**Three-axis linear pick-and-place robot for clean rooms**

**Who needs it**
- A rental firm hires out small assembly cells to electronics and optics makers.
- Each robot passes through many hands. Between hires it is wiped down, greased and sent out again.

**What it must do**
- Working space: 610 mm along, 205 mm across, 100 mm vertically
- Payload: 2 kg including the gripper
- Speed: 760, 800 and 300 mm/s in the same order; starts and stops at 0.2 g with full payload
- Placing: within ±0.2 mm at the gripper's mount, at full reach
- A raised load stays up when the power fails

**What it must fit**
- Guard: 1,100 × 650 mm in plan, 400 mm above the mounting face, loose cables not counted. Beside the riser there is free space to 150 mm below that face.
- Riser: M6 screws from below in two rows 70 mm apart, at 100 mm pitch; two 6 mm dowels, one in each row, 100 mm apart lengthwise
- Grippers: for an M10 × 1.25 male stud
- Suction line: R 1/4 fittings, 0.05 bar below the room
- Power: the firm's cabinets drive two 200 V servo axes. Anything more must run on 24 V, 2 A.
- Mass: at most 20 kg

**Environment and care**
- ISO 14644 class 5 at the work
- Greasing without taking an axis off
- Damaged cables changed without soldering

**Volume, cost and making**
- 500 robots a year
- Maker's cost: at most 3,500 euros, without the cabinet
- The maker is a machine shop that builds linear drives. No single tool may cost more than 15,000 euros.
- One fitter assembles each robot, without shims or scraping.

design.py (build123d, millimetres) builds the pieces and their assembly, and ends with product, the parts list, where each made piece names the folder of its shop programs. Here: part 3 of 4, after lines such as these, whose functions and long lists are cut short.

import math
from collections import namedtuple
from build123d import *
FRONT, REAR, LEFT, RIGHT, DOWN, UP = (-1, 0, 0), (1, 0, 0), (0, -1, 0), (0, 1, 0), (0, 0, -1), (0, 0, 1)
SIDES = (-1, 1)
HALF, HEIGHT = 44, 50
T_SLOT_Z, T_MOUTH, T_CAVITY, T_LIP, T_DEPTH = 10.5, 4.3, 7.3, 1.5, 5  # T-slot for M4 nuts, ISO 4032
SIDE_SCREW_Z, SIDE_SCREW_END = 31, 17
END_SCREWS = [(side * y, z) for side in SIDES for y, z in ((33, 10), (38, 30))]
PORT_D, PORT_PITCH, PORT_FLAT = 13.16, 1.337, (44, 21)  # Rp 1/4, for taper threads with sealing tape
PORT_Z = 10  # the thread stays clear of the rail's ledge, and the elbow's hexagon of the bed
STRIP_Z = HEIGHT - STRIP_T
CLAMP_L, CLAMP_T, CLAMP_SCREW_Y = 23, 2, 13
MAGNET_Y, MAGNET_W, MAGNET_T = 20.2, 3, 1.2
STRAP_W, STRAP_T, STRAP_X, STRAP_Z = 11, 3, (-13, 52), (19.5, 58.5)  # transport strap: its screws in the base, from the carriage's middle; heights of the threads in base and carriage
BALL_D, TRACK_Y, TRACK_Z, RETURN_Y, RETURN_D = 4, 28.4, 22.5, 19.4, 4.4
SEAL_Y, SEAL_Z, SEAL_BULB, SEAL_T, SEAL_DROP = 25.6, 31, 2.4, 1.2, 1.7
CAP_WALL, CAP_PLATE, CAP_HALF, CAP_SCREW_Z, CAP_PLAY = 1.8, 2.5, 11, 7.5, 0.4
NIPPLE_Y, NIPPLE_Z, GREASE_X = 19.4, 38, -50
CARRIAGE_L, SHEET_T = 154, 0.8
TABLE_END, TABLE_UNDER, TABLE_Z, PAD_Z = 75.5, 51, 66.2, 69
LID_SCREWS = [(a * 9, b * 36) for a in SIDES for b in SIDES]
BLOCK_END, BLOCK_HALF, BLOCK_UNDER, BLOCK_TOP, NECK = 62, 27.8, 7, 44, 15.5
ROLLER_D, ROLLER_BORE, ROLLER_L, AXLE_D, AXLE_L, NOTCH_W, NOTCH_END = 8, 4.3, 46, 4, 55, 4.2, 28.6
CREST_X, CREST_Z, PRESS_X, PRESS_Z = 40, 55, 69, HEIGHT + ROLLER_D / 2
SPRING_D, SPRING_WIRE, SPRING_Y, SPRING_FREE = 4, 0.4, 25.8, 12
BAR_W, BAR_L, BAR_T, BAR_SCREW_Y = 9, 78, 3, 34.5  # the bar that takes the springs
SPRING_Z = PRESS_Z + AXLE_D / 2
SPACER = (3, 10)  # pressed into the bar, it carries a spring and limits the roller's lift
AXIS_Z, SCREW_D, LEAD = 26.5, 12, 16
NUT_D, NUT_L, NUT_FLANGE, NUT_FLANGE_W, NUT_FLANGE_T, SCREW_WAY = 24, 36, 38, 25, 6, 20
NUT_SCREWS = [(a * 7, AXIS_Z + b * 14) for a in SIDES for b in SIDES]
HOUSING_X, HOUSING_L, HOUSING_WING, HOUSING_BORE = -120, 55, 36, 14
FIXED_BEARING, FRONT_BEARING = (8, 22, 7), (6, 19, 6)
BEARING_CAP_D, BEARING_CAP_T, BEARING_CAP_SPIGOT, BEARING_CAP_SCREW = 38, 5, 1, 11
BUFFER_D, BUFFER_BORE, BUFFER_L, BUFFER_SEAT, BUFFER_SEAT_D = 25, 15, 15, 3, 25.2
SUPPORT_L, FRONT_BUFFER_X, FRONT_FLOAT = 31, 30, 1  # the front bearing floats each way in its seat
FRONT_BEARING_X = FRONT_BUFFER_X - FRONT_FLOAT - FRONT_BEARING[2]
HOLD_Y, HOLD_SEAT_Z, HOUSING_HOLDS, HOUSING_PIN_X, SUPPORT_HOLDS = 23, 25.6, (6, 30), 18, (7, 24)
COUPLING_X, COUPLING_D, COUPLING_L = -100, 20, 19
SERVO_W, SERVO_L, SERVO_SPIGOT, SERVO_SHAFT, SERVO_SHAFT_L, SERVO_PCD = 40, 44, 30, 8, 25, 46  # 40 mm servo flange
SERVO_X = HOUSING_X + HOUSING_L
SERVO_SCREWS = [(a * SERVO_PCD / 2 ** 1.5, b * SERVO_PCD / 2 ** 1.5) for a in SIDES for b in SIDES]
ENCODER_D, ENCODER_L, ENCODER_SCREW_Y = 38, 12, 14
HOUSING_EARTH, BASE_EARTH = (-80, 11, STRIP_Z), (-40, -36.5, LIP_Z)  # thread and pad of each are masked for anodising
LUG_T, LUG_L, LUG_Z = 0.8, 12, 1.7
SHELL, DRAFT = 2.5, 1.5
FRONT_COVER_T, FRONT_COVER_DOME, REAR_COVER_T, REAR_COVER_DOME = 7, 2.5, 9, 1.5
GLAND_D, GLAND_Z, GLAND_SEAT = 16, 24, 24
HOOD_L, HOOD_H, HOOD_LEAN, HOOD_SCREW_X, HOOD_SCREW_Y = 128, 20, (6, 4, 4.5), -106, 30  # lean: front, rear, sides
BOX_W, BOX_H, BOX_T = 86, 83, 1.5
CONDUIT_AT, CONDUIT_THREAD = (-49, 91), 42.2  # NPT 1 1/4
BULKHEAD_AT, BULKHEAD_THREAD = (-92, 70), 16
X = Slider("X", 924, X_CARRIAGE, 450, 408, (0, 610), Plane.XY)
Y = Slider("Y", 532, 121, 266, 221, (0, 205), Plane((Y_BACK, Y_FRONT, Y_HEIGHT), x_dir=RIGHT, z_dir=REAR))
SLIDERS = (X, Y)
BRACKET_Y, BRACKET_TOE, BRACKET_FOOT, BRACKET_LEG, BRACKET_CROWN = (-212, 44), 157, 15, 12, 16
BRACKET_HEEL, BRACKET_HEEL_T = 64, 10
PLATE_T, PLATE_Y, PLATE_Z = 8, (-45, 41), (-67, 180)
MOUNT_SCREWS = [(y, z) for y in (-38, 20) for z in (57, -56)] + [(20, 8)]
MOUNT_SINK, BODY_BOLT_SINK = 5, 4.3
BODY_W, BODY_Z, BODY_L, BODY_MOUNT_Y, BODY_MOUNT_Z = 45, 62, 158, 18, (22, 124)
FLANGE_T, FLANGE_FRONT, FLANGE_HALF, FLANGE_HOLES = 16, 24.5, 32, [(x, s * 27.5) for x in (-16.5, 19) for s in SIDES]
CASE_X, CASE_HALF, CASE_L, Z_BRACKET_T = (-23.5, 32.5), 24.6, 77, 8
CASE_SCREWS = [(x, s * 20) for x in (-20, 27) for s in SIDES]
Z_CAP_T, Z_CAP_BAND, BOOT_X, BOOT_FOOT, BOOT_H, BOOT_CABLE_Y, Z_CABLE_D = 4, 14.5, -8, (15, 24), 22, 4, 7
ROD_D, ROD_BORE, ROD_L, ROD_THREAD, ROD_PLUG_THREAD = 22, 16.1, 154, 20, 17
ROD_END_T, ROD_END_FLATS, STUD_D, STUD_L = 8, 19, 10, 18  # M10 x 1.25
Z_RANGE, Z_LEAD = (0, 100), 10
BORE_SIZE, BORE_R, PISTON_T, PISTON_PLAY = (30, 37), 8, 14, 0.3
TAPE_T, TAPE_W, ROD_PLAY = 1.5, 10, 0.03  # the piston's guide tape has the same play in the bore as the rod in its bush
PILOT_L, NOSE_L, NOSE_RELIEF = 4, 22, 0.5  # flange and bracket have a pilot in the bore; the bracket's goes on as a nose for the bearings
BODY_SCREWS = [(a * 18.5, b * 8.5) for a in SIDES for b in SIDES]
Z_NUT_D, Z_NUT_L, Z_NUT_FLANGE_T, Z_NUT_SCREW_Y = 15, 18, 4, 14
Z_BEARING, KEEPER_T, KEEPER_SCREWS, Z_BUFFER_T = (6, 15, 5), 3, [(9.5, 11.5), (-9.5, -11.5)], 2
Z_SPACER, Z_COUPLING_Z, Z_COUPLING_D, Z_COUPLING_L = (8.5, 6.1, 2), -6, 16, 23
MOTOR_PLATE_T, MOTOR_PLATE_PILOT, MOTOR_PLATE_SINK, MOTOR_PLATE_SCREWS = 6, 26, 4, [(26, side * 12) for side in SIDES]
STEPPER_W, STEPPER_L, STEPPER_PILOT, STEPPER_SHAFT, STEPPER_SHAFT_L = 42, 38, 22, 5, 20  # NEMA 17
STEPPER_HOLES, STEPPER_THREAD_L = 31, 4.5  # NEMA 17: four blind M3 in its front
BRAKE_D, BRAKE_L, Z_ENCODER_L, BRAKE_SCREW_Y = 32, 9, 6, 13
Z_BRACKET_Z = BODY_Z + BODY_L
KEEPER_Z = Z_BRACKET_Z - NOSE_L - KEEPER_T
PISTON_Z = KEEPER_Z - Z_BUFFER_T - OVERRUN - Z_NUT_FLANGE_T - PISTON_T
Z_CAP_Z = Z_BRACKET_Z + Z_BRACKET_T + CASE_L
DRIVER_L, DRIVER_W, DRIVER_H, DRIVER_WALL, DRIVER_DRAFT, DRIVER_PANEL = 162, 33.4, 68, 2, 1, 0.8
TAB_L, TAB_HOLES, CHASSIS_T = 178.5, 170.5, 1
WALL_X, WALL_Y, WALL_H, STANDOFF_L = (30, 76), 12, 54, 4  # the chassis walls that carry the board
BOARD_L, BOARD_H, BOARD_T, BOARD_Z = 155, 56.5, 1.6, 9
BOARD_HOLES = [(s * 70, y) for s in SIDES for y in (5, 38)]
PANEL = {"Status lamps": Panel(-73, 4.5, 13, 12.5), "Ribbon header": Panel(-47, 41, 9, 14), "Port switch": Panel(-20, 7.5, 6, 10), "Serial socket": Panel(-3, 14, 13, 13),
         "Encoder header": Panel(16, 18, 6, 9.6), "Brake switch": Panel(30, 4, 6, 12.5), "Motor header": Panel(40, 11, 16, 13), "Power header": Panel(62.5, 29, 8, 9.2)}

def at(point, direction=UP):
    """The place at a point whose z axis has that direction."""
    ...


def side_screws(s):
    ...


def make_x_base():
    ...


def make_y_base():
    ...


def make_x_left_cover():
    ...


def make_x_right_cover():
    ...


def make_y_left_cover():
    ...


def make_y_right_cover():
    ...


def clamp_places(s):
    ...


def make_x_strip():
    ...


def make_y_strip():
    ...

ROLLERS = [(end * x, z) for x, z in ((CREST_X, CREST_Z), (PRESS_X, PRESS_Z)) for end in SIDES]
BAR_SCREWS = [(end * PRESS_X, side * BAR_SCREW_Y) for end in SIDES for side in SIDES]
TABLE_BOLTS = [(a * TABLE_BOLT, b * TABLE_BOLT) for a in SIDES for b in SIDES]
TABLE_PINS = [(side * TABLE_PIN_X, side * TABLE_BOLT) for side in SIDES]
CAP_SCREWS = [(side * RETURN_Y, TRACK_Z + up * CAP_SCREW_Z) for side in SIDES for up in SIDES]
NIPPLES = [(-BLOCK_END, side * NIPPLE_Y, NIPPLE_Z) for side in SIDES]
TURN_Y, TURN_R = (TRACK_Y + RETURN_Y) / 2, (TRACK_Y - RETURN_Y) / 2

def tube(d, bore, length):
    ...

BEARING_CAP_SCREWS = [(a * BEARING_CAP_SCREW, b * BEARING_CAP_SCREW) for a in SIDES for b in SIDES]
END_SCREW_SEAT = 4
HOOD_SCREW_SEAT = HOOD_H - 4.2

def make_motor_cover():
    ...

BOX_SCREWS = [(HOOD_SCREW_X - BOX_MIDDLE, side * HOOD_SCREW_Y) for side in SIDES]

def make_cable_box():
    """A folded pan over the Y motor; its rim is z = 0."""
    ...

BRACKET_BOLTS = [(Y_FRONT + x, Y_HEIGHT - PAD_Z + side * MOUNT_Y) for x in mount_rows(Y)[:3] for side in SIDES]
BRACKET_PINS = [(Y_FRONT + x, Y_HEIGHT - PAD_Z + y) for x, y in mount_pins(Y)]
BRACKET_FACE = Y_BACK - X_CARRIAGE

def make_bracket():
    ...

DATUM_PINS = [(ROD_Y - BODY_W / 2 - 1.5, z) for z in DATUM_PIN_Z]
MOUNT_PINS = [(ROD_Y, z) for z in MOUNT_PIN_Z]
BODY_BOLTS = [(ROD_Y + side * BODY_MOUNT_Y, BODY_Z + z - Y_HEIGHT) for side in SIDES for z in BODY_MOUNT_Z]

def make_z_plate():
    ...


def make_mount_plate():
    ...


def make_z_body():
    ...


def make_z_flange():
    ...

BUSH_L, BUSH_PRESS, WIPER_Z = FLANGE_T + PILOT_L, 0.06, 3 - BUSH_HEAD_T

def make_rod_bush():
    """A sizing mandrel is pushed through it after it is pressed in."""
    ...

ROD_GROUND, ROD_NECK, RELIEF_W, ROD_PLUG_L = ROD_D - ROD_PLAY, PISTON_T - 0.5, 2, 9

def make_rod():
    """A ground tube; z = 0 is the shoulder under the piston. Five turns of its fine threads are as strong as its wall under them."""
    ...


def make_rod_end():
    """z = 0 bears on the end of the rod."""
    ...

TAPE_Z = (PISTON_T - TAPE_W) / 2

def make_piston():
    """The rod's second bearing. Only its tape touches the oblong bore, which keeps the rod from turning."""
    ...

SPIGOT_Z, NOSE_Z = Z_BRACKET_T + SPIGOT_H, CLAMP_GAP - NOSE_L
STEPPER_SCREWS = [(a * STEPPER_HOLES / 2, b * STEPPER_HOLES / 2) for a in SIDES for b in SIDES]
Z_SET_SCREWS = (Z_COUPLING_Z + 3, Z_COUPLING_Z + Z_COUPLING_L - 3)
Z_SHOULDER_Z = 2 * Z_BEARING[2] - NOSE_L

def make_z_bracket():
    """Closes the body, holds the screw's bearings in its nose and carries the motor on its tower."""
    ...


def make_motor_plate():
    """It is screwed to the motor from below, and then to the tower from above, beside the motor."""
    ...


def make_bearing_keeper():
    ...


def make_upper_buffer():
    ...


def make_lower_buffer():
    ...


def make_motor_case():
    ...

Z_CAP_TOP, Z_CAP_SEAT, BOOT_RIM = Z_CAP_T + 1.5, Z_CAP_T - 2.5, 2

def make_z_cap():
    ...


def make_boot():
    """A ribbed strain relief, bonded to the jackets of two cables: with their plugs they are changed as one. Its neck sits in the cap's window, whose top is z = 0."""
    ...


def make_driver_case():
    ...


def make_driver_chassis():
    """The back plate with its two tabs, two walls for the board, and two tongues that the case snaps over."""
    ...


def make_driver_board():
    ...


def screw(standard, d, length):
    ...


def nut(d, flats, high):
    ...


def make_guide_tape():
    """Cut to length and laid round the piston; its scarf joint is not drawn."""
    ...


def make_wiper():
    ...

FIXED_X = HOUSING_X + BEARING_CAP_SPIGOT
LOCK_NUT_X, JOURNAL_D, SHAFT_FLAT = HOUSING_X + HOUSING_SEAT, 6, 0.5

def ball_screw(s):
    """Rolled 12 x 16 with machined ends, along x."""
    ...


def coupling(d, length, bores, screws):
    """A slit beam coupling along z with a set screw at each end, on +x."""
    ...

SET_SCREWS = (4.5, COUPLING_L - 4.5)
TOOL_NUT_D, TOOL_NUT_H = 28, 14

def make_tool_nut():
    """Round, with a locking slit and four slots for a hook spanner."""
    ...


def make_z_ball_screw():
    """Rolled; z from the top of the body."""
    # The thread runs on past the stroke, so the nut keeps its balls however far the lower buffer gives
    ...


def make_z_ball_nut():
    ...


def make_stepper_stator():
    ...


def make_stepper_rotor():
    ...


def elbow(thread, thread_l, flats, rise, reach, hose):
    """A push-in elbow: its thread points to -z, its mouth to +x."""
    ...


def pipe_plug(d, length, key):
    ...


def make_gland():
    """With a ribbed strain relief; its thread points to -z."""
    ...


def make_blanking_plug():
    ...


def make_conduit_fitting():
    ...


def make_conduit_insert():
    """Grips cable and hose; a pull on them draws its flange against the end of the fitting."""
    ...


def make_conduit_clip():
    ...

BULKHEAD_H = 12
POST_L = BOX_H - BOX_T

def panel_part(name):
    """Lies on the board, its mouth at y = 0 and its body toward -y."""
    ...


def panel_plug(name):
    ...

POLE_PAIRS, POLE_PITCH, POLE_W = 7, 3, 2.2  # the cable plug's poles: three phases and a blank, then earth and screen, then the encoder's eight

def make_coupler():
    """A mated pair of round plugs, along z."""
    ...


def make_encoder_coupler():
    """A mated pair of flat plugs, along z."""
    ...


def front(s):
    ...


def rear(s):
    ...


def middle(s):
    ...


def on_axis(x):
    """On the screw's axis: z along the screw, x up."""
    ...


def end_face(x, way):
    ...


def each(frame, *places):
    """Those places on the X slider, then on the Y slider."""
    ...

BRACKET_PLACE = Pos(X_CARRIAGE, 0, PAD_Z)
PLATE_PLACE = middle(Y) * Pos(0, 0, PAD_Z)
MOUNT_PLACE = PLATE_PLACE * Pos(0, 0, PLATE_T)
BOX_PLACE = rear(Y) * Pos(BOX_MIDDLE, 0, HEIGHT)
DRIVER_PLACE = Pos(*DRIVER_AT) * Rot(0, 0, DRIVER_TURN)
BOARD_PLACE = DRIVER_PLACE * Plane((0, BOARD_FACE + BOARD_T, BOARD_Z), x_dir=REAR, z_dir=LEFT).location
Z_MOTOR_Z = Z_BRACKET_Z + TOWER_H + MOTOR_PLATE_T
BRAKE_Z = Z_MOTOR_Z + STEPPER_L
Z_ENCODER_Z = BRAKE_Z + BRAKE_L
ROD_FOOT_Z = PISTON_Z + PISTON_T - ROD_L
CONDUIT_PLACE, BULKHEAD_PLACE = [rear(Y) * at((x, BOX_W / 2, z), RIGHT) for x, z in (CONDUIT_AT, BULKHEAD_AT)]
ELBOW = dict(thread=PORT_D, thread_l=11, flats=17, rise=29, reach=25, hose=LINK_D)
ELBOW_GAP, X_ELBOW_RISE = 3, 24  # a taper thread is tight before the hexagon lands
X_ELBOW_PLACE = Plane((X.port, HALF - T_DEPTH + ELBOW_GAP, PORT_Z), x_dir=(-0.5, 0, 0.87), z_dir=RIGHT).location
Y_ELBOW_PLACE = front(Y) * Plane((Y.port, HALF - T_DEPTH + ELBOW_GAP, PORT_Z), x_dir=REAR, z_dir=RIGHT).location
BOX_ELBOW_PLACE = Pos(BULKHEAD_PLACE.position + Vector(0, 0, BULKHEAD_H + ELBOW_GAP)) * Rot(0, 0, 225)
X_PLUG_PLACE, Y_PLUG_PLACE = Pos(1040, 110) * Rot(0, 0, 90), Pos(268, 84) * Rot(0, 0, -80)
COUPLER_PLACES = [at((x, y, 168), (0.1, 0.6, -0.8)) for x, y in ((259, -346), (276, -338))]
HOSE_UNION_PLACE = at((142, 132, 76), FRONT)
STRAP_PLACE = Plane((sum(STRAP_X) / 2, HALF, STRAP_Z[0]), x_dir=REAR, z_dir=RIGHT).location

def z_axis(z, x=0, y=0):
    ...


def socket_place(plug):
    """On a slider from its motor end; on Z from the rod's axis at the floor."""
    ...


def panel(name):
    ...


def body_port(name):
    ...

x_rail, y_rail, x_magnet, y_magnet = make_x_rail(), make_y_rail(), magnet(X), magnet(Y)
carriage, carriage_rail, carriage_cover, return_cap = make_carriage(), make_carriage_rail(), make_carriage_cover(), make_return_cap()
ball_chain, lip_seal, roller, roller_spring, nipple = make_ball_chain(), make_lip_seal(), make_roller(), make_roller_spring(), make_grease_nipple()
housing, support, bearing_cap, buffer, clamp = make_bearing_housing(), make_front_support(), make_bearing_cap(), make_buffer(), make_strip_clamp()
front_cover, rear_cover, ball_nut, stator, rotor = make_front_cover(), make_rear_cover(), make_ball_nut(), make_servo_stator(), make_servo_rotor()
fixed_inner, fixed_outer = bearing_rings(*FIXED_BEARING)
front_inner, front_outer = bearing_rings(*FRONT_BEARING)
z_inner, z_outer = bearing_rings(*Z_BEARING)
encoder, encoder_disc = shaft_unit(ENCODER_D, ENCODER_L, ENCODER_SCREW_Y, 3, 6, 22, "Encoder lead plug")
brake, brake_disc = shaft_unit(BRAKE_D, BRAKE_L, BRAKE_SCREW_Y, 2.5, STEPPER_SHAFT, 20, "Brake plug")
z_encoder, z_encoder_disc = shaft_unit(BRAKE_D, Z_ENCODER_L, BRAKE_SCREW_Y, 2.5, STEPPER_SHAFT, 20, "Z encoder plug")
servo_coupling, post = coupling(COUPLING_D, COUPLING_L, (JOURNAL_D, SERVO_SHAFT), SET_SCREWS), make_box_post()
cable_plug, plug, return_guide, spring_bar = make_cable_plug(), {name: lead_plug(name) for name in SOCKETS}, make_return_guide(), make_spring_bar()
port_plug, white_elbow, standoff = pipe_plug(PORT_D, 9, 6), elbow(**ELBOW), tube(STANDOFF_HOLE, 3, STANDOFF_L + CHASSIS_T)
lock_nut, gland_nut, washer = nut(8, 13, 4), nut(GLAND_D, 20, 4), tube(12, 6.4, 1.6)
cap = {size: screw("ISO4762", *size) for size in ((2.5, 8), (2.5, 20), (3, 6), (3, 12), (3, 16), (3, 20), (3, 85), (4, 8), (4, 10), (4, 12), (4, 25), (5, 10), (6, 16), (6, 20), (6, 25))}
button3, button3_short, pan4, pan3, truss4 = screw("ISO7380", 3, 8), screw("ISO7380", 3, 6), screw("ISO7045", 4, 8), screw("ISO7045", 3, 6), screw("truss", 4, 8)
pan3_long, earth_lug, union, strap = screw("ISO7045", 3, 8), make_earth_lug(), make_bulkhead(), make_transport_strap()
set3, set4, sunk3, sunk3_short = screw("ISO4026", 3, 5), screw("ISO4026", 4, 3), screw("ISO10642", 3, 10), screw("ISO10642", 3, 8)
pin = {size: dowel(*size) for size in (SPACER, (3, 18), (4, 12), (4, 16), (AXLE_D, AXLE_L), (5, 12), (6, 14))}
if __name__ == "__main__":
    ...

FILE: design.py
    base_rails = [Pos(0, side * TRACK_Y, TRACK_Z) * Rot(side * 90, 0, 0) for side in SIDES]
    magnets = [Pos(0, side * MAGNET_Y, STRIP_Z) for side in SIDES]
    caps = [Plane((end * BLOCK_END, side * TURN_Y, TRACK_Z), x_dir=(0, side, 0), z_dir=(end, 0, 0)).location for end in SIDES for side in SIDES]

    assembly = Compound(children=[
        front(X) * make_x_base(),  # X base-1
        front(Y) * make_y_base(),  # Y base-1
        *[front(X) * p * x_rail for p in base_rails],  # X rail
        *[front(Y) * p * y_rail for p in base_rails],  # Y rail
        front(X) * make_x_left_cover(),  # X left cover-1
        front(X) * make_x_right_cover(),  # X right cover-1
        front(Y) * make_y_left_cover(),  # Y left cover-1
        front(Y) * make_y_right_cover(),  # Y right cover-1
        *[front(X) * p * x_magnet for p in magnets],  # X magnet
        *[front(Y) * p * y_magnet for p in magnets],  # Y magnet
        *[front(s) * at((x, side * HALF, SIDE_SCREW_Z), (0, side, 0)) * pan3_long for s in SLIDERS for side in SIDES for x in side_screws(s)],  # Side cover screw
        front(X) * Pos(0, 0, STRIP_Z) * make_x_strip(),  # X strip-1
        front(Y) * Pos(0, 0, STRIP_Z) * make_y_strip(),  # Y strip-1
        *[front(s) * Pos(x, 0, HEIGHT) * clamp for s in SLIDERS for x in clamp_places(s)],  # Strip clamp
        *[front(s) * Pos(x, side * CLAMP_SCREW_Y, HEIGHT + CLAMP_T) * pan4 for s in SLIDERS for x in clamp_places(s) for side in SIDES],  # Clamp screw
        *[p * front_cover for p in each(front, end_face(0, FRONT))],  # Front cover
        *[p * rear_cover for p in each(rear, end_face(0, REAR))],  # Rear cover
        *[p * cap[3, 12] for p in each(front, *[at((-END_SCREW_SEAT, y, z), FRONT) for y, z in END_SCREWS])],  # Front cover screw
        *[p * cap[3, 12] for p in each(rear, *[at((END_SCREW_SEAT, y, z), REAR) for y, z in END_SCREWS])],  # Rear cover screw
        *[front(s) * at((s.port, T_DEPTH - HALF - 2, PORT_Z), LEFT) * port_plug for s in SLIDERS],  # Port plug
        *[p * strap for p in each(middle, STRAP_PLACE)],  # Transport strap
        *[p * cap[4, 8] for p in each(middle, *[at((x, HALF + STRAP_T, STRAP_Z[0]), RIGHT) for x in STRAP_X])],  # Transport strap screw
        *[p * support for p in each(front, Pos())],  # Front support

        *[p * cap[4, 25] for p in each(front, *[Pos(x, side * HOLD_Y, HOLD_SEAT_Z) for x in SUPPORT_HOLDS for side in SIDES])],  # Support screw
        *[p * front_outer for p in each(front, on_axis(FRONT_BEARING_X))],  # Front bearing outer
        *[p * front_inner for p in each(front, on_axis(FRONT_BEARING_X))],  # Front bearing inner
        *[p * buffer for p in each(front, on_axis(FRONT_BUFFER_X))],  # Front buffer
        *[p * buffer for p in each(rear, on_axis(HOUSING_X - BEARING_CAP_T + BUFFER_SEAT - BUFFER_L))],  # Rear buffer
        *[p * housing for p in each(rear, Pos(HOUSING_X, 0, 0))],  # Bearing housing
        *[p * cap[4, 25] for p in each(rear, *[Pos(HOUSING_X + x, side * HOLD_Y, HOLD_SEAT_Z) for x in HOUSING_HOLDS for side in SIDES])],  # Housing screw
        *[p * pin[4, 16] for p in each(rear, *[Pos(HOUSING_X + HOUSING_PIN_X, side * HOLD_Y, 0.5) for side in SIDES])],  # Housing pin
        *[p * fixed_outer for p in each(rear, on_axis(FIXED_X), on_axis(FIXED_X + FIXED_BEARING[2]))],  # Fixed bearing outer
        *[p * fixed_inner for p in each(rear, on_axis(FIXED_X), on_axis(FIXED_X + FIXED_BEARING[2]))],  # Fixed bearing inner
        *[p * bearing_cap for p in each(rear, on_axis(HOUSING_X) * Rot(180, 0, 0))],  # Bearing cap
        *[p * cap[3, 12] for p in each(rear, *[at((HOUSING_X - BEARING_CAP_T, y, AXIS_Z + z), FRONT) for y, z in BEARING_CAP_SCREWS])],  # Bearing cap screw
        front(X) * Pos(0, 0, AXIS_Z) * ball_screw(X),  # X ball screw-1
        front(Y) * Pos(0, 0, AXIS_Z) * ball_screw(Y),  # Y ball screw-1
        *[p * lock_nut for p in each(rear, on_axis(LOCK_NUT_X))],  # Lock nut
        *[p * servo_coupling for p in each(rear, on_axis(COUPLING_X))],  # Coupling
        *[p * set3 for p in each(rear, *[Pos(COUPLING_X + x, 0, AXIS_Z + d / 2 - SHAFT_FLAT + 5) for x, d in zip(SET_SCREWS, (JOURNAL_D, SERVO_SHAFT))])],  # Coupling screw
        *[p * stator for p in each(rear, on_axis(SERVO_X))],  # Servo stator
        *[p * rotor for p in each(rear, on_axis(SERVO_X))],  # Servo rotor
        *[p * cap[4, 12] for p in each(rear, *[on_axis(SERVO_X + 5) * Pos(x, y) for x, y in SERVO_SCREWS])],  # Servo screw
        *[p * encoder for p in each(rear, on_axis(SERVO_X + SERVO_L))],  # Encoder
        *[p * encoder_disc for p in each(rear, on_axis(SERVO_X + SERVO_L))],  # Encoder disc
        *[p * cap[3, 16] for p in each(rear, *[on_axis(SERVO_X + SERVO_L + ENCODER_L) * Pos(0, side * ENCODER_SCREW_Y) for side in SIDES])],  # Encoder screw
        *[p * plug["Lead plug"] for p in each(rear, socket_place("Lead plug"))],  # Lead plug
        *[p * plug["Encoder lead plug"] for p in each(rear, socket_place("Encoder lead plug"))],  # Encoder lead plug
        *[p * earth_lug for p in each(rear, Pos(HOUSING_EARTH), Pos(BASE_EARTH))],  # Earth lug
        *[p * Pos(0, 0, LUG_T) * pan3 for p in each(rear, Pos(HOUSING_EARTH), Pos(BASE_EARTH))],  # Earth screw
        *[p * carriage for p in each(middle, Pos())],  # Carriage
        *[p * carriage_rail for p in each(middle, *[Pos(-BLOCK_END, side * TRACK_Y, TRACK_Z) * Rot(-side * 90, 0, 0) for side in SIDES])],  # Carriage rail
        *[p * ball_chain for p in each(middle, *[Pos(0, side * TURN_Y, TRACK_Z) for side in SIDES])],  # Ball chain
        *[p * lip_seal for p in each(middle, *[Pos(0, side * SEAL_Y, SEAL_Z) * Rot(0, 0, 90 - 90 * side) for side in SIDES])],  # Lip seal
        *[p * return_cap for p in each(middle, *caps)],  # Return cap
        *[p * return_guide for p in each(middle, *caps)],  # Return guide
        *[p * cap[2.5, 8] for p in each(middle, *[at((end * (BLOCK_END + CAP_PLATE), y, z), (end, 0, 0)) for end in SIDES for y, z in CAP_SCREWS])],  # Return cap screw
        *[p * nipple for p in each(middle, *[at(point, FRONT) for point in NIPPLES])],  # Grease nipple
        *[p * set4 for p in each(middle, *[Pos(GREASE_X, side * RETURN_Y, BLOCK_TOP) for side in SIDES])],  # Grease way plug
        middle(X) * Pos(BLOCK_END, 0, AXIS_Z) * ball_nut,  # X ball nut-1
        middle(Y) * Pos(BLOCK_END, 0, AXIS_Z) * ball_nut,  # Y ball nut-1
        *[p * cap[3, 12] for p in each(middle, *[at((BLOCK_END + NUT_FLANGE_T, y, z), REAR) for y, z in NUT_SCREWS])],  # Ball nut screw
        *[p * roller for p in each(middle, *[at((x, -ROLLER_L / 2, z), RIGHT) for x, z in ROLLERS])],  # Roller
        *[p * pin[AXLE_D, AXLE_L] for p in each(middle, *[at((x, -AXLE_L / 2, z), RIGHT) for x, z in ROLLERS])],  # Roller axle
        *[p * roller_spring for p in each(middle, *[Pos(end * PRESS_X, side * SPRING_Y, SPRING_Z) for end in SIDES for side in SIDES])],  # Roller spring
        *[p * pin[SPACER] for p in each(middle, *[Pos(end * PRESS_X, side * SPRING_Y, TABLE_Z - SPACER[1]) for end in SIDES for side in SIDES])],  # Spring spacer
        *[p * spring_bar for p in each(middle, *[Pos(end * PRESS_X, 0, TABLE_Z - BAR_T) for end in SIDES])],  # Spring bar
        *[p * sunk3_short for p in each(middle, *[Pos(x, y, TABLE_Z - 0.1) for x, y in BAR_SCREWS])],  # Spring bar screw
        *[p * carriage_cover for p in each(middle, Pos(0, 0, TABLE_Z))],  # Carriage cover
        *[p * button3_short for p in each(middle, *[Pos(x, y, TABLE_Z + SHEET_T) for x, y in LID_SCREWS])],  # Carriage cover screw
        rear(X) * Pos(0, 0, HEIGHT) * make_motor_cover(),  # Motor cover-1
        *[rear(X) * Pos(HOOD_SCREW_X, side * HOOD_SCREW_Y, HEIGHT + HOOD_SCREW_SEAT) * cap[4, 25] for side in SIDES],  # Motor cover screw
        rear(X) * at((REAR_COVER_T, 0, GLAND_Z), REAR) * make_gland(),  # Gland-1
        rear(Y) * at((REAR_COVER_T, 0, GLAND_Z), REAR) * make_blanking_plug(),  # Blanking plug-1
        *[p * gland_nut for p in each(rear, at((REAR_COVER_T - SHELL, 0, GLAND_Z), FRONT))],  # Gland nut
        X_ELBOW_PLACE * elbow(**dict(ELBOW, rise=X_ELBOW_RISE)),  # X elbow-1
        Y_ELBOW_PLACE * white_elbow,  # Elbow-1
        BOX_ELBOW_PLACE * white_elbow,  # Elbow-2
        BRACKET_PLACE * make_bracket(),  # Bracket-1
        *[BRACKET_PLACE * Pos(x, y, BRACKET_HEEL_T if x < 0 else BRACKET_FOOT) * cap[6, 20] for x, y in TABLE_BOLTS if x < 0],  # Heel bolt
        *[BRACKET_PLACE * Pos(x, y, BRACKET_FOOT) * cap[6, 25] for x, y in TABLE_BOLTS if x > 0],  # Toe bolt
        *[BRACKET_PLACE * at((BRACKET_FACE - BRACKET_LEG, y, z), FRONT) * cap[6, 20] for y, z in BRACKET_BOLTS],  # Slider bolt
        *[BRACKET_PLACE * at((BRACKET_FACE - 8, y, z), REAR) * pin[6, 14] for y, z in BRACKET_PINS],  # Slider pin
        *[p * pin[5, 12] for p in each(middle, *[Pos(x, y, PAD_Z - 8) for x, y in TABLE_PINS])],  # Table pin
        BOX_PLACE * make_cable_box(),  # Cable box-1
        *[BOX_PLACE * Pos(x, y) * post for x, y in BOX_SCREWS],  # Box post
        *[BOX_PLACE * Pos(x, y, BOX_H) * truss4 for x, y in BOX_SCREWS],  # Box screw
        CONDUIT_PLACE * make_conduit_fitting(),  # Conduit fitting-1
        Pos(CONDUIT_PLACE.position + Vector(0, 0, 37.2)) * Rot(0, 0, 45) * make_conduit_clip(),  # Conduit clip-1
        CONDUIT_PLACE * Pos(0, 0, -BOX_T - 6) * nut(CONDUIT_THREAD, 50, 6),  # Conduit nut-1
        Pos(CONDUIT_PLACE.position) * make_conduit_insert(),  # Conduit insert-1
        BULKHEAD_PLACE * union,  # Bulkhead-1
        HOSE_UNION_PLACE * union,  # Bulkhead-2
        BULKHEAD_PLACE * Pos(0, 0, -BOX_T - 4) * nut(BULKHEAD_THREAD, 19, 4),  # Bulkhead nut-1
        HOSE_UNION_PLACE * Pos(0, 0, -4) * nut(BULKHEAD_THREAD, 19, 4),  # Bulkhead nut-2
        PLATE_PLACE * make_z_plate(),  # Z plate-1
        *[PLATE_PLACE * Pos(x, y, PLATE_T) * cap[6, 16] for x, y in TABLE_BOLTS if x < 0],  # Sunk plate bolt
        *[PLATE_PLACE * Pos(x, y, PLATE_T) * washer for x, y in TABLE_BOLTS if x > 0],  # Plate washer
        *[PLATE_PLACE * Pos(x, y, PLATE_T + 1.6) * cap[6, 20] for x, y in TABLE_BOLTS if x > 0],  # Plate bolt
        *[PLATE_PLACE * Pos(x, y, 0.5) * pin[4, 12] for x, y in MOUNT_PINS],  # Mount plate pin
        MOUNT_PLACE * make_mount_plate(),  # Mount plate-1
        *[MOUNT_PLACE * Pos(x, y, PLATE_T - MOUNT_SINK) * cap[5, 10] for x, y in MOUNT_SCREWS],  # Mount plate screw
        *[MOUNT_PLACE * Pos(x, y, 1) * pin[3, 18] for x, y in DATUM_PINS],  # Datum pin
        *[MOUNT_PLACE * at((x, y, BODY_BOLT_SINK), DOWN) * cap[4, 10] for x, y in BODY_BOLTS],  # Z body screw
        z_axis(BODY_Z) * make_z_body(),  # Z body-1
        body_port("elbow") * elbow(5, 4, 8, 13, 15, 6),  # Breather elbow-1
        body_port("plug") * Pos(0, 0, 0.5) * pipe_plug(8, 7, 4),  # Grease plug-1
        body_port("screw") * screw("ISO7045", 4, 6),  # Vent screw-1
        z_axis(BODY_Z - FLANGE_T) * make_z_flange(),  # Z flange-1
        *[z_axis(BODY_Z - FLANGE_T + 3.5, x, y) * Rot(180, 0, 0) * cap[3, 20] for x, y in BODY_SCREWS],  # Flange screw
        z_axis(BODY_Z - FLANGE_T) * make_rod_bush(),  # Rod bush-1
        z_axis(BODY_Z - FLANGE_T + WIPER_Z) * make_wiper(),  # Wiper-1
        z_axis(BODY_Z + PILOT_L) * make_lower_buffer(),  # Lower buffer-1
        z_axis(PISTON_Z) * make_piston(),  # Piston-1
        z_axis(PISTON_Z + TAPE_Z) * make_guide_tape(),  # Guide tape-1
        z_axis(PISTON_Z) * make_rod(),  # Rod-1
        z_axis(ROD_FOOT_Z) * make_rod_end(),  # Rod end-1
        z_axis(ROD_FOOT_Z - ROD_END_T - RELIEF_W) * tube(20, 10.5, RELIEF_W),  # Tool washer-1
        z_axis(ROD_FOOT_Z - ROD_END_T - RELIEF_W - TOOL_NUT_H) * make_tool_nut(),  # Tool nut-1
        z_axis(PISTON_Z + PISTON_T) * make_z_ball_nut(),  # Z ball nut-1
        *[z_axis(PISTON_Z + PISTON_T + Z_NUT_FLANGE_T, 0, side * Z_NUT_SCREW_Y) * sunk3 for side in SIDES],  # Z nut screw
        z_axis(Z_BRACKET_Z) * make_z_ball_screw(),  # Z ball screw-1
        z_axis(Z_BRACKET_Z) * make_z_bracket(),  # Z bracket-1
        *[z_axis(Z_BRACKET_Z + SPIGOT_Z, x, y) * cap[3, 20] for x, y in BODY_SCREWS],  # Z bracket screw
        *[z_axis(Z_BRACKET_Z - NOSE_L + k * Z_BEARING[2]) * z_outer for k in (0, 1)],  # Z bearing outer
        *[z_axis(Z_BRACKET_Z - NOSE_L + k * Z_BEARING[2]) * z_inner for k in (0, 1)],  # Z bearing inner
        z_axis(KEEPER_Z) * make_bearing_keeper(),  # Bearing keeper-1
        *[z_axis(KEEPER_Z, x, y) * Rot(180, 0, 0) * button3 for x, y in KEEPER_SCREWS],  # Keeper screw
        z_axis(KEEPER_Z - Z_BUFFER_T) * make_upper_buffer(),  # Upper buffer-1
        z_axis(Z_BRACKET_Z + Z_SHOULDER_Z) * tube(*Z_SPACER),  # Z spacer ring-1
        z_axis(Z_BRACKET_Z + Z_SHOULDER_Z + Z_SPACER[2]) * nut(6, 10, 3),  # Z lock nut-1
        z_axis(Z_BRACKET_Z + Z_COUPLING_Z) * coupling(Z_COUPLING_D, Z_COUPLING_L, (5, STEPPER_SHAFT), (3, Z_COUPLING_L - 3)),  # Z coupling-1
        *[z_axis(Z_BRACKET_Z + z, STEPPER_SHAFT / 2 - SHAFT_FLAT + 5) * Rot(0, 90, 0) * set3 for z in Z_SET_SCREWS],  # Z coupling screw
        z_axis(Z_MOTOR_Z) * make_stepper_stator(),  # Stepper stator-1
        z_axis(Z_MOTOR_Z) * make_stepper_rotor(),  # Stepper rotor-1
        z_axis(Z_MOTOR_Z - MOTOR_PLATE_T) * make_motor_plate(),  # Motor plate-1
        *[z_axis(Z_MOTOR_Z - MOTOR_PLATE_T + MOTOR_PLATE_SINK, x, y) * Rot(180, 0, 0) * cap[3, 6] for x, y in STEPPER_SCREWS],  # Stepper screw
        *[z_axis(Z_MOTOR_Z, x, y) * cap[4, 12] for x, y in MOTOR_PLATE_SCREWS],  # Motor plate screw
        z_axis(BRAKE_Z) * brake,  # Brake-1
        z_axis(BRAKE_Z) * brake_disc,  # Brake disc-1
        z_axis(Z_ENCODER_Z) * z_encoder,  # Z encoder-1
        z_axis(Z_ENCODER_Z) * z_encoder_disc,  # Z encoder disc-1
        *[z_axis(Z_ENCODER_Z + Z_ENCODER_L, 0, side * BRAKE_SCREW_Y) * cap[2.5, 20] for side in SIDES],  # Brake screw
        z_axis(0) * socket_place("Stepper plug") * plug["Stepper plug"],  # Stepper plug-1
        z_axis(0) * socket_place("Brake plug") * plug["Brake plug"],  # Brake plug-1
        z_axis(0) * socket_place("Z encoder plug") * plug["Z encoder plug"],  # Z encoder plug-1
        z_axis(Z_BRACKET_Z + Z_BRACKET_T) * make_motor_case(),  # Motor case-1
        z_axis(Z_CAP_Z) * make_z_cap(),  # Z cap-1
        *[z_axis(Z_CAP_Z + Z_CAP_SEAT, x, y) * cap[3, 85] for x, y in CASE_SCREWS],  # Case screw
        z_axis(Z_CAP_Z + Z_CAP_TOP, BOOT_X) * make_boot(),  # Boot-1
        DRIVER_PLACE * make_driver_chassis(),  # Driver chassis-1
        DRIVER_PLACE * make_driver_case(),  # Driver case-1
        BOARD_PLACE * make_driver_board(),  # Driver board-1
        *[BOARD_PLACE * Pos(x, y, -STANDOFF_L - CHASSIS_T) * standoff for x, y in BOARD_HOLES],  # Board standoff
        *[BOARD_PLACE * Pos(x, y, BOARD_T) * pan3 for x, y in BOARD_HOLES],  # Board screw
        panel("Status lamps") * panel_part("Status lamps"),  # Status lamps-1
        panel("Ribbon header") * panel_part("Ribbon header"),  # Ribbon header-1
        panel("Port switch") * panel_part("Port switch"),  # Port switch-1
        panel("Serial socket") * panel_part("Serial socket"),  # Serial socket-1
        panel("Encoder header") * panel_part("Encoder header"),  # Encoder header-1
        panel("Brake switch") * panel_part("Brake switch"),  # Brake switch-1
        panel("Motor header") * panel_part("Motor header"),  # Motor header-1
        panel("Power header") * panel_part("Power header"),  # Power header-1
        panel("Ribbon header") * panel_plug("Ribbon header"),  # Ribbon plug-1
        panel("Encoder header") * panel_plug("Encoder header"),  # Encoder plug-1
        panel("Motor header") * panel_plug("Motor header"),  # Motor plug-1
        panel("Power header") * panel_plug("Power header"),  # Power plug-1
        *[place * cable_plug for place in (X_PLUG_PLACE, Y_PLUG_PLACE)],  # Cable plug
        COUPLER_PLACES[0] * make_encoder_coupler(),  # Encoder coupler-1
        COUPLER_PLACES[1] * make_coupler(),  # Coupler-1
    ])

    def copies(name, count, first=0):
        return [f"{name}-{first + k + 1}" for k in range(count)]

    # Copies of each piece in one slider; the X slider has the first ones.
    PER_SLIDER = {
        "Side cover screw": 6, "Strip clamp": 2, "Clamp screw": 4, "Front cover screw": 4, "Rear cover screw": 4, "Support screw": 4, "Housing screw": 4,
        "Housing pin": 2, "Fixed bearing outer": 2, "Fixed bearing inner": 2, "Bearing cap screw": 4, "Coupling screw": 2, "Servo screw": 4,
        "Encoder screw": 2, "Earth lug": 2, "Earth screw": 2, "Carriage rail": 2, "Ball chain": 2, "Lip seal": 2, "Return cap": 4, "Return guide": 4,
        "Return cap screw": 8, "Grease nipple": 2, "Grease way plug": 2, "Ball nut screw": 4, "Roller": 4, "Roller axle": 4, "Roller spring": 4, "Spring spacer": 4,
        "Spring bar": 2, "Spring bar screw": 4, "Carriage cover screw": 4, "Table pin": 2, "Transport strap screw": 2}

    def of(s, *names):
        return [copy for name in names for count in [PER_SLIDER.get(name, 1)] for copy in copies(name, count, SLIDERS.index(s) * count)]

    def own(s, *names):
        return [copy for name in names for copy in copies(f"{s.name} {name}", 2 if name in ("rail", "magnet") else 1)]

    def fixed_part(s):
        return own(s, "base", "rail", "left cover", "right cover", "magnet", "strip") + of(
            s, "Side cover screw", "Strip clamp", "Clamp screw", "Front cover", "Rear cover", "Front cover screw", "Rear cover screw", "Port plug", "Front support",
            "Support screw", "Front bearing outer", "Front buffer", "Rear buffer", "Bearing housing", "Housing screw", "Housing pin", "Fixed bearing outer",
            "Bearing cap", "Bearing cap screw", "Servo stator", "Servo screw", "Encoder", "Encoder screw", "Lead plug", "Encoder lead plug",
            "Earth lug", "Earth screw", "Gland nut", "Transport strap", "Transport strap screw")

    def turning_part(s):
        return own(s, "ball screw") + of(s, "Front bearing inner", "Fixed bearing inner", "Lock nut", "Coupling", "Coupling screw", "Servo rotor", "Encoder disc")

    def sliding_part(s):
        return own(s, "ball nut") + of(
            s, "Carriage", "Carriage rail", "Ball chain", "Lip seal", "Return cap", "Return guide", "Return cap screw", "Grease nipple", "Grease way plug",
            "Ball nut screw", "Roller", "Roller axle", "Roller spring", "Spring spacer", "Spring bar", "Spring bar screw", "Carriage cover", "Carriage cover screw", "Table pin")

    def put(names, way=None, travel=30, **more):
        step = {"put": [names] if isinstance(names, str) else names, **more}
        return dict(step, **{"from": [round(v, 4) for v in way], "travel": travel}) if way else step

    def group(name, steps, way, travel):
        return [{"group": name, "steps": steps}, put("@" + name, way, travel)]

    def turned_by(place, *ways):
        return [tuple((place * Pos(way)).position - place.position) for way in ways]

    def slider_steps(s):
        fore, aft, left, right, up = turned_by(front(s), FRONT, REAR, LEFT, RIGHT, UP)
        flanks, n = (left, right), s.name
        carriage_steps = [
            put(of(s, "Carriage")),
            *[put(rail, way, 10) for rail, way in zip(of(s, "Carriage rail"), flanks)],
            put(of(s, "Lip seal"), fore, 2 * BLOCK_END + 20),
            *[step for k, way in enumerate((fore, fore, aft, aft)) for step in group(
                f"{n} return {k + 1}", [put(of(s, "Return cap")[k]), put(of(s, "Return guide")[k], [-v for v in way], 10)], way, 20)],
            put(of(s, "Return cap screw")[:4], fore, 20), put(of(s, "Return cap screw")[4:], aft, 20), put(of(s, "Ball chain"), in_place="threaded"),
            put(of(s, "Grease nipple"), fore, 20), put(of(s, "Grease way plug"), up), put(of(s, "Table pin"), up, 15),
            put(own(s, "ball screw", "ball nut"), aft, s.carriage + TABLE_END)]
        housing_steps = [
            put(of(s, "Bearing housing")),
            *[put(list(rings), fore, 20) for rings in list(zip(of(s, "Fixed bearing outer"), of(s, "Fixed bearing inner")))[::-1]],
            put(of(s, "Bearing cap"), fore, 10), put(of(s, "Bearing cap screw"), fore, 15), put(of(s, "Rear buffer"), fore, 10)]
        support_steps = [put(of(s, "Front support")), put(of(s, "Front bearing outer", "Front bearing inner"), aft, 15), put(of(s, "Front buffer"), aft, 10)]
        steps = [
            put(own(s, "base")), *[put(rail, way, 10) for rail, way in zip(own(s, "rail"), flanks[::-1])],
            *group(n + " carriage", carriage_steps, fore, s.length), *group(n + " housing", housing_steps, aft, 140),
            put(of(s, "Housing pin"), up, 55), put(of(s, "Housing screw"), up, 55), put(of(s, "Lock nut"), aft, 110),
            *[put(of(s, "Ball nut screw")[2 * k:2 * k + 2], path=[[round(v * far, 3) for v in move] for move, far in ((aft, 20), (way, 6), (up, 70))])
              for k, way in enumerate(flanks)],
            *group(n + " support", support_steps, fore, 50), put(of(s, "Support screw"), up, 55),
            put(of(s, "Coupling"), aft, 105), put(of(s, "Servo stator", "Servo rotor"), aft, 95), put(of(s, "Servo screw"), aft, 85),
            put(of(s, "Coupling screw"), up, 25), put(of(s, "Encoder", "Encoder disc"), aft, 35), put(of(s, "Encoder screw"), aft, 40),
            put(of(s, "Earth lug"), up, 10), put(of(s, "Earth screw"), up, 12)]
        for k, (side, way) in enumerate(zip(("left", "right"), flanks)):
            steps += [*group(f"{n} {side} side", [put(own(s, side + " cover")), put(own(s, "magnet")[k], up, 5)], way, 35),
                      put(of(s, "Side cover screw")[3 * k:3 * k + 3], way, 12)]
        for k, axle in enumerate(of(s, "Roller axle")):
            steps += group(f"{n} roller {k + 1}", [put(of(s, "Roller")[k]), put(axle, left, AXLE_L)], up, 25)
            steps += [put(own(s, "strip"), up, 30)] * (k == 1)
        for k, bar in enumerate(of(s, "Spring bar")):
            pins, springs = [of(s, name)[2 * k:2 * k + 2] for name in ("Spring spacer", "Roller spring")]
            steps += group(f"{n} spring bar {k + 1}", [put(bar), put(pins, up, 12), put(springs, [-v for v in up], 10)], up, 15)
        outlet = "Gland-1" if s is X else "Blanking plug-1"
        return steps + [
            put(of(s, "Spring bar screw"), up, 12), put(of(s, "Carriage cover"), up, 25), put(of(s, "Carriage cover screw"), up, 12),
            put(of(s, "Strip clamp"), up, 10), put(of(s, "Clamp screw"), up, 12), put(of(s, "Lead plug", "Encoder lead plug"), aft, 10),
            put(of(s, "Front cover"), fore, 10), put(of(s, "Front cover screw"), fore, 20),
            *group(n + " rear cover", [put(of(s, "Rear cover")), put(outlet, aft, 12), put(of(s, "Gland nut"), fore, 12)], aft, 10),
            put(of(s, "Rear cover screw"), aft, 20), put(of(s, "Transport strap"), right, 10),
            put(of(s, "Transport strap screw"), right, 12), put(of(s, "Port plug"), left, 15), put("X elbow-1" if s is X else "Elbow-1", right, 15)]

    def slider_joins(s):
        base, table, shaft = own(s, "base")[0], of(s, "Carriage")[0], own(s, "ball screw")[0]
        # A roller swages the base's lip down over each rail. The carriage's rails are bonded while a gauge holds their raceways to width and level
        return [
            *[[base, rail, "stake"] for rail in own(s, "rail")], *[[rail, table, "glue"] for rail in of(s, "Carriage rail")],
            *[[strip, cover, "glue"] for strip, cover in zip(own(s, "magnet"), own(s, "left cover", "right cover"))],
            *[[copy, base, "press"] for copy in of(s, "Housing pin")], *[[copy, table, "press"] for copy in of(s, "Table pin")],
            [*of(s, "Front buffer", "Front support"), "glue"], [*of(s, "Rear buffer", "Bearing cap"), "glue"],
            [*of(s, "Front bearing inner"), shaft, "glue"], [*of(s, "Encoder disc", "Servo rotor"), "glue"],
            *[[copy, of(s, "Spring bar")[k // 2], "press"] for k, copy in enumerate(of(s, "Spring spacer"))],
            [*of(s, "Lead plug", "Servo stator"), "press"], [*of(s, "Encoder lead plug", "Encoder"), "press"]]

    ALUMINIUM, STAINLESS = "#c9cbcd aluminium", "stainless steel"

    def made(name, material, finish, folder=None, **more):
        return {name: {"folder": folder or name.lower().replace(" ", "_"), "material": material, "finish": finish, **more}}

    def bought(names, what, finish=None, **more):
        finish = finish or what.startswith("ISO") and STAINLESS
        return {name: {"bought": what, **({"finish": finish} if finish else {}), **more} for name in names.split(", ")}

    def thread(male, d, pitch, start, end):
        return {"male": male, "d": d, "pitch": pitch, "from": start, "to": end}

    def along_z(male, d, pitch, start, end, x=0, y=0):
        return thread(male, d, pitch, [x, y, start], [x, y, end])

    def set_threads(d, places):
        return [thread(False, 3, 0.5, [d / 2, 0, z], [3, 0, z]) for z in places]

    pieces = {}

    for s in SLIDERS:
        unit = f"ball screw 12 x {LEAD}, rolled C10, {s.range[1]} stroke, with flanged nut"
        for entry in (
                made(f"{s.name} base", "aluminium 6063-T6", ALUMINIUM, set=True), made(f"{s.name} rail", "bearing steel 100Cr6", "steel"),
                made(f"{s.name} left cover", "aluminium 6063-T6", ALUMINIUM), made(f"{s.name} right cover", "aluminium 6063-T6", ALUMINIUM),
                made(f"{s.name} strip", "stainless spring steel 301", "#77777a stainless steel", flexible=True),
                bought(f"{s.name} magnet", f"flexible magnet strip 3 x 1.2 x {s.length}", "black plastic", grams=round(s.length * 0.013)),
                bought(f"{s.name} ball screw", unit, "steel", material="steel", grams=round((s.length - 130) * 0.8),
                       threads=[thread(True, 8, 1, [s.length + LOCK_NUT_X - 0.5, 0, 0], [s.length + COUPLING_X, 0, 0])]),
                bought(f"{s.name} ball nut", unit, "steel", material="steel", grams=115)):
            pieces.update(entry)
    SERVO, OPTICAL = "AC servo motor 60 W 200 V, 0.19 Nm, 3000 rpm, 40 mm flange", "optical kit encoder 5 V, 16384 counts, 38 mm"
    STEPPER = "stepper motor NEMA 17 x 38, bipolar, 1.68 A, 1.65 ohm, 3.2 mH, 0.36 Nm, double shaft"
    Z_SCREW = f"ball screw 8 x {Z_LEAD}, rolled C10, {Z_RANGE[1]} stroke, with flanged nut"
    BRAKE, Z_OPTICAL = "spring-applied holding brake 24 V 4 W, 0.12 Nm", "optical kit encoder 5 V, 800 counts, 32 mm"
    for entry in (
            made("Strip clamp", "stainless steel 304", STAINLESS), made("Transport strap", "stainless steel 304", STAINLESS), made("Front cover", "ABS", "#85878a plastic"),
            made("Rear cover", "ABS", "#b9bbbe paint"), made("Motor cover", "ABS", "#b9bbbe paint"),
            made("Front support", "aluminium 6063-T6", ALUMINIUM), made("Bearing housing", "aluminium 6063-T6", ALUMINIUM),
            made("Bearing cap", "aluminium 6061-T6", "aluminium"), made("Front buffer", "TPU", "#d8a030 plastic", "buffer"), made("Rear buffer", "TPU", "#d8a030 plastic", "buffer"),
            made("Carriage", "aluminium 6063-T6", ALUMINIUM), made("Carriage rail", "bearing steel 100Cr6", "steel"), made("Return cap", "acetal (POM)", "black plastic"),
            made("Return guide", "acetal (POM)", "black plastic"), made("Spring bar", "aluminium 5052-H32", "aluminium"),
            made("Lip seal", "rubber NBR", "black rubber"), made("Roller", "acetal (POM)", "white plastic"), made("Roller spring", "stainless steel 304", STAINLESS),
            made("Carriage cover", "stainless steel 304", "chrome"), made("Bracket", "aluminium 6063-T6", ALUMINIUM), made("Cable box", "stainless steel 304", "chrome"),
            made("Z plate", "aluminium 6061-T6", "#8c8279 nickel"), made("Mount plate", "aluminium 6061-T6", "#8c8279 nickel"),
            made("Z body", "aluminium 6063-T6", ALUMINIUM), made("Z flange", "aluminium 6061-T6", ALUMINIUM), made("Rod bush", "phosphor bronze", "bronze"),
            made("Lower buffer", "rubber NBR", "black rubber"), made("Upper buffer", "rubber NBR", "black rubber"),
            made("Piston", "aluminium 6061-T6", "aluminium", threads=[along_z(False, ROD_THREAD, 1, 0, PISTON_T)]),
            made("Rod", "stainless steel 304", STAINLESS, threads=[along_z(True, ROD_THREAD, 1, RELIEF_W, ROD_NECK),
                                                                   along_z(False, ROD_PLUG_THREAD, 1, PISTON_T - ROD_L, PISTON_T - ROD_L + ROD_PLUG_L + 2)]),
            made("Rod end", "stainless steel 303", STAINLESS, threads=[along_z(True, ROD_PLUG_THREAD, 1, RELIEF_W, ROD_PLUG_L),
                                                                       along_z(True, STUD_D, 1.25, -ROD_END_T - RELIEF_W, -ROD_END_T - STUD_L)]),
            made("Z bracket", "aluminium 6061-T6", ALUMINIUM), made("Bearing keeper", "stainless steel 304", STAINLESS), made("Motor plate", "aluminium 6061-T6", "aluminium"),
            made("Motor case", "aluminium 6063-T6", ALUMINIUM), made("Z cap", "aluminium 6061-T6", ALUMINIUM), made("Boot", "rubber CR", "black rubber"),
            made("Driver chassis", "galvanised steel DX51D", "zinc steel"), made("Driver case", "ABS V0", "#c9c3b4 plastic"), made("Driver board", "FR4", "green"),
            bought("Side cover screw", "ISO7045 M3x8"), bought("Clamp screw", "ISO7045 M4x8"), bought("Carriage cover screw", "ISO7380 M3x6"), bought("Keeper screw", "ISO7380 M3x8"),
            bought("Front cover screw, Rear cover screw, Bearing cap screw, Ball nut screw", "ISO4762 M3x12"),
            bought("Support screw, Housing screw, Motor cover screw", "ISO4762 M4x25"), bought("Servo screw, Motor plate screw", "ISO4762 M4x12"),
            bought("Flange screw, Z bracket screw", "ISO4762 M3x20"), bought("Encoder screw", "ISO4762 M3x16"), bought("Return cap screw", "ISO4762 M2.5x8"),
            bought("Heel bolt, Slider bolt, Plate bolt", "ISO4762 M6x20"), bought("Toe bolt", "ISO4762 M6x25"), bought("Sunk plate bolt", "ISO4762 M6x16"),
            bought("Mount plate screw", "ISO4762 M5x10"), bought("Z body screw", "ISO4762 M4x10"), bought("Transport strap screw", "ISO4762 M4x8"), bought("Stepper screw", "ISO4762 M3x6"),
            bought("Brake screw", "ISO4762 M2.5x20"), bought("Z nut screw", "ISO10642 M3x10"), bought("Spring bar screw", "ISO10642 M3x8"),
            bought("Coupling screw, Z coupling screw", "ISO4026 M3x5"), bought("Grease way plug", "ISO4026 M4x3"), bought("Vent screw", "ISO7045 M4x6"),
            bought("Board screw, Earth screw", "ISO7045 M3x6"), bought("Plate washer", "ISO7089 M6"),
            bought("Board standoff", f"STANDOFF M3x{STANDOFF_L + CHASSIS_T}"),  # self-clinching; its head and knurl are not drawn
            bought("Earth lug", "toothed ring terminal M3 for 0.75 mm2", "zinc steel", material="brass", grams=0.6),
            bought("Housing pin", "ISO2338 4x16"), bought("Mount plate pin", "ISO2338 4x12"), bought("Roller axle", f"ISO2338 {AXLE_D}x{AXLE_L}"), bought("Table pin", "ISO2338 5x12"),
            bought("Slider pin", "ISO2338 6x14"), bought("Datum pin", "ISO2338 3x18"), bought("Spring spacer", "ISO2338 3x10"), bought("Wiper", "ORING 22x1.5"),
            bought("Lock nut", "ISO4035 M8x1"), bought("Z lock nut", "ISO4035 M6x0.75"),  # thin nuts with a fine thread, to the sizes of the coarse ones
            bought("Tool nut", f"round self-locking shaft nut M10 x 1.25, {TOOL_NUT_D} x {TOOL_NUT_H}", "blackened steel", material="steel", grams=52,
                   threads=[along_z(False, STUD_D, 1.25, 0, TOOL_NUT_H)]), bought("Tool washer", "ISO7089 M10"),
            bought("Z spacer ring", "ground spacer ring 6 x 8.5 x 2", "steel", material="steel", grams=0.4),
            bought("Guide tape", f"piston guide tape {TAPE_T} x {TAPE_W}, bronze-filled PTFE", "#5a4632 plastic", material="PTFE", grams=5),
            bought("Front bearing outer, Front bearing inner", "BEARING 626"), bought("Z bearing outer, Z bearing inner", "BEARING 696"),
            bought("Fixed bearing outer, Fixed bearing inner", "angular contact ball bearing 708A, 8 x 22 x 7", "steel", material="steel"),
            bought("Ball chain", "ball chain: 64 bearing balls of 4 mm in a retainer", "steel", material="steel", grams=17),
            bought("Servo stator", SERVO, "black paint", grams=330, threads=[along_z(False, 3, 0.5, SERVO_L, SERVO_L - 6.5, 0, side * ENCODER_SCREW_Y) for side in SIDES]),
            bought("Servo rotor", SERVO, "steel", material="steel", grams=85),
            bought("Encoder", OPTICAL, "black plastic", grams=35), bought("Encoder disc", OPTICAL, "aluminium", grams=4),
            bought("Lead plug", "keyed servo power plug, 3 poles and earth, 250 V 3 A", "white plastic", grams=2),
            bought("Encoder lead plug", "keyed flat encoder plug, 8 poles, 1 A", "black plastic", grams=1),
            bought("Stepper plug", "keyed plug 2.5 mm, 4 poles, 3 A", "white plastic", grams=0.5), bought("Brake plug", "keyed plug 2.5 mm, 2 poles, 3 A", "white plastic", grams=0.3),
            bought("Z encoder plug", "keyed plug 1.5 mm, 8 poles, 1 A", "white plastic", grams=0.3),
            bought("Coupling", "beam coupling 20 x 19, bores 6 and 8", "aluminium", grams=14, threads=set_threads(COUPLING_D, SET_SCREWS)),
            bought("Z coupling", "beam coupling 16 x 23, bores 5", "aluminium", grams=9, threads=set_threads(Z_COUPLING_D, (3, Z_COUPLING_L - 3))),
            bought("Z ball screw", Z_SCREW, "steel", material="steel", grams=48, threads=[along_z(True, 6, 0.75, Z_SHOULDER_Z + 0.5, Z_COUPLING_Z)]),
            bought("Z ball nut", Z_SCREW, "steel", material="steel", grams=30),
            bought("Stepper stator", STEPPER, "black paint", grams=225, threads=[*[along_z(False, 3, 0.5, 0, STEPPER_THREAD_L, x, y) for x, y in STEPPER_SCREWS],
                                                                                 *[along_z(False, 2.5, 0.45, STEPPER_L, STEPPER_L - 6.5, 0, side * BRAKE_SCREW_Y) for side in SIDES]]),
            bought("Stepper rotor", STEPPER, "steel", material="steel", grams=55),
            bought("Brake", BRAKE, "zinc steel", grams=42), bought("Brake disc", BRAKE, "steel", grams=5),
            bought("Z encoder", Z_OPTICAL, "black plastic", grams=9), bought("Z encoder disc", Z_OPTICAL, "aluminium", grams=2),
            bought("Grease nipple", "grease nipple M4", "zinc steel", grams=1, threads=[along_z(True, 4, 0.7, 0, -4)]),
            bought("Port plug", "socket pipe plug R 1/4", STAINLESS, grams=7, threads=[along_z(True, PORT_D, PORT_PITCH, 0, -9)]),
            bought("Grease plug", "socket pipe plug M8 x 1", STAINLESS, grams=2, threads=[along_z(True, 8, 1, 0, -7)]),
            bought("Elbow", "push-in swivel elbow R 1/4 for 10 mm tube", "#dcdcda plastic", grams=24, threads=[along_z(True, PORT_D, PORT_PITCH, 0, -ELBOW["thread_l"])]),
            bought("X elbow", "push-in swivel elbow R 1/4 for 10 mm tube, black", "black plastic", grams=24, threads=[along_z(True, PORT_D, PORT_PITCH, 0, -ELBOW["thread_l"])]),
            bought("Breather elbow", "push-in elbow M5 for 6 mm tube", "black plastic", grams=5, threads=[along_z(True, 5, 0.8, 0, -4)]),
            bought("Bulkhead", "push-in bulkhead union Rp 1/4 for 8 mm tube", "brass", grams=35,
                   threads=[along_z(False, PORT_D, PORT_PITCH, BULKHEAD_H, 0.5), along_z(True, BULKHEAD_THREAD, 1, 0, -18)]),
            bought("Bulkhead nut", "brass lock nut M16 x 1", "brass", grams=4, threads=[along_z(False, BULKHEAD_THREAD, 1, 0, 4)]),
            bought("Gland", "cable gland M16 with strain relief", "black plastic", grams=9, threads=[along_z(True, GLAND_D, 1.5, 0, -8)]),
            bought("Blanking plug", "blanking plug M16", "black plastic", grams=3, threads=[along_z(True, GLAND_D, 1.5, 0, -8)]),
            bought("Gland nut", "gland lock nut M16 x 1.5", "black plastic", grams=1, threads=[along_z(False, GLAND_D, 1.5, 0, 4)]),
            bought("Conduit fitting", "flexible conduit fitting NPT 1 1/4", "#242426 plastic", material="PA6", grams=42, threads=[along_z(True, CONDUIT_THREAD, 2.21, 0, -12)]),
            bought("Conduit clip", "locking clip of the conduit fitting", "#4b4c50 plastic", material="PA6", grams=2, flexible=True),
            bought("Conduit insert", "sealing insert 34 with two holes for 8 mm cables", "black rubber", material="rubber NBR", grams=26),
            bought("Conduit nut", "conduit lock nut NPT 1 1/4", "black plastic", grams=6, threads=[along_z(False, CONDUIT_THREAD, 2.21, 0, 6)]),
            bought("Box post", f"hexagon spacer M4 x {POST_L}, 10 across, male and female", STAINLESS, grams=55,
                   threads=[along_z(True, 4, 0.7, 0, -9), along_z(False, 4, 0.7, POST_L, POST_L - 10)]),
            bought("Case screw", "socket head motor through-bolt M3 x 85", STAINLESS, grams=5, threads=[along_z(True, 3, 0.5, -67, -85)]),
            bought("Box screw", "truss head screw M4 x 8", "chrome", grams=2, threads=[along_z(True, 4, 0.7, 0, -8)]),
            bought("Cable plug", f"keyed servo cable plug {POLE_PITCH} mm, {2 * POLE_PAIRS} poles, 250 V 5 A", "white plastic", grams=8),
            bought("Coupler", "keyed round in-line plug and socket, 6 poles, 3 A", "black plastic", grams=6),
            bought("Encoder coupler", "keyed flat in-line plug and socket, 8 poles, 1 A", "black plastic", grams=4),
            bought("Status lamps", "three-level LED indicator 3 mm, 2 V 10 mA", "#1f5a35 plastic", grams=1),
            bought("Port switch", "right-angle toggle switch 28 V 0.1 A", "steel", grams=1), bought("Brake switch", "right-angle sub-miniature toggle switch 28 V 0.3 A", "black plastic", grams=1),
            bought("Serial socket", "right-angle mini-DIN socket, 8 poles", "black plastic", grams=4),
            bought("Ribbon header", "right-angle box header, 26 poles, 1 A", "black plastic", grams=5), bought("Ribbon plug", "keyed ribbon plug, 26 poles, 1 A", "black plastic", grams=4),
            bought("Encoder header", "header 2 mm, 16 poles, 3 A", "white plastic", grams=1), bought("Encoder plug", "keyed plug 2 mm, 16 poles, 3 A", "white plastic", grams=1),
            bought("Motor header", "right-angle header 2.5 mm, 6 poles, 5 A", "black plastic", grams=2), bought("Motor plug", "keyed plug 2.5 mm, 6 poles, 5 A", "black plastic", grams=2),
            bought("Power header", "terminal header 3.5 mm, 8 poles, 8 A", "#3f9a68 plastic", grams=3), bought("Power plug", "keyed terminal plug 3.5 mm, 8 poles, 8 A", "#3f9a68 plastic", grams=6)):
        pieces.update(entry)

    PLUGS = {name: name.replace("header", "plug") for name in PANEL if name.endswith("header")}
    driver = ["Driver chassis-1", "Driver case-1", "Driver board-1", *copies("Board standoff", 4), *copies("Board screw", 4), *[name + "-1" for name in [*PANEL, *PLUGS.values()]]]
    board_way, = turned_by(DRIVER_PLACE, LEFT)
    driver_steps = [
        put("Driver chassis-1"), put(copies("Board standoff", 4), [-v for v in board_way], 10),
        *group("board", [put("Driver board-1"), put([name + "-1" for name in PANEL], board_way, 10)], board_way, 40),
        put(copies("Board screw", 4), board_way, 30), put("Driver case-1", UP, DRIVER_H + 10), put([name + "-1" for name in PLUGS.values()], UP, 15)]
    Z_PLUGS = {"Stepper plug": "Stepper stator", "Brake plug": "Brake", "Z encoder plug": "Z encoder"}
    z_steps = [
        put("Z bracket-1"), *[put([f"Z bearing outer-{k}", f"Z bearing inner-{k}"], DOWN, 25) for k in (2, 1)],
        put("Bearing keeper-1", DOWN, 12), put(copies("Keeper screw", 2), DOWN, 15), put("Upper buffer-1", DOWN, 10),
        *group("rod", [put("Piston-1"), put("Guide tape-1", in_place="wound"), put("Rod-1", DOWN, 20), put("Rod end-1", DOWN, 15),
                       put(["Z ball screw-1", "Z ball nut-1"], UP, ROD_L), put(copies("Z nut screw", 2), UP, 15)], DOWN, 35),
        put("Z spacer ring-1", UP, 35), put("Z lock nut-1", UP, 35), put("Z coupling-1", UP, 30), put("Z coupling screw-1", REAR, 35),
        put("Z body-1", DOWN, 220), put(copies("Z bracket screw", 4), UP, 35),
        *group("flange", [put("Z flange-1"), put("Rod bush-1", DOWN, 22), put("Wiper-1", DOWN, 8), put("Lower buffer-1", UP, 12)], DOWN, 70),
        put(copies("Flange screw", 4), DOWN, 30), put("Tool washer-1", DOWN, 20), put("Tool nut-1", DOWN, 20),
        *group("Z motor", [put("Motor plate-1"), put(["Stepper stator-1", "Stepper rotor-1"], UP, 25), put(copies("Stepper screw", 4), DOWN, 15)], UP, 20),
        put(copies("Motor plate screw", 2), UP, 50), put("Z coupling screw-2", REAR, 35),
        put(["Brake-1", "Brake disc-1"], UP, 20), put(["Z encoder-1", "Z encoder disc-1"], UP, 10), put(copies("Brake screw", 2), UP, 25),
        put([name + "-1" for name in Z_PLUGS], UP, 25),
        put("Motor case-1", UP, CASE_L), *group("cap", [put("Z cap-1"), put("Boot-1", UP, 10)], UP, 10), put(copies("Case screw", 4), UP, 90),
        put(["Breather elbow-1", "Grease plug-1", "Vent screw-1"], REAR, 15),
        *group("mount", [put("Mount plate-1"), put(copies("Datum pin", 2), REAR, 15)], FRONT, 20), put(copies("Z body screw", 4), FRONT, 15)]
    box_steps = [put("Cable box-1"), put(["Conduit fitting-1", "Bulkhead-1"], UP, 25), put(["Conduit nut-1", "Bulkhead nut-1"], DOWN, 20),
                 put("Conduit insert-1", DOWN, 28), put("Conduit clip-1", (-0.707, -0.707, 0), 45), put("Elbow-2", UP, 12)]
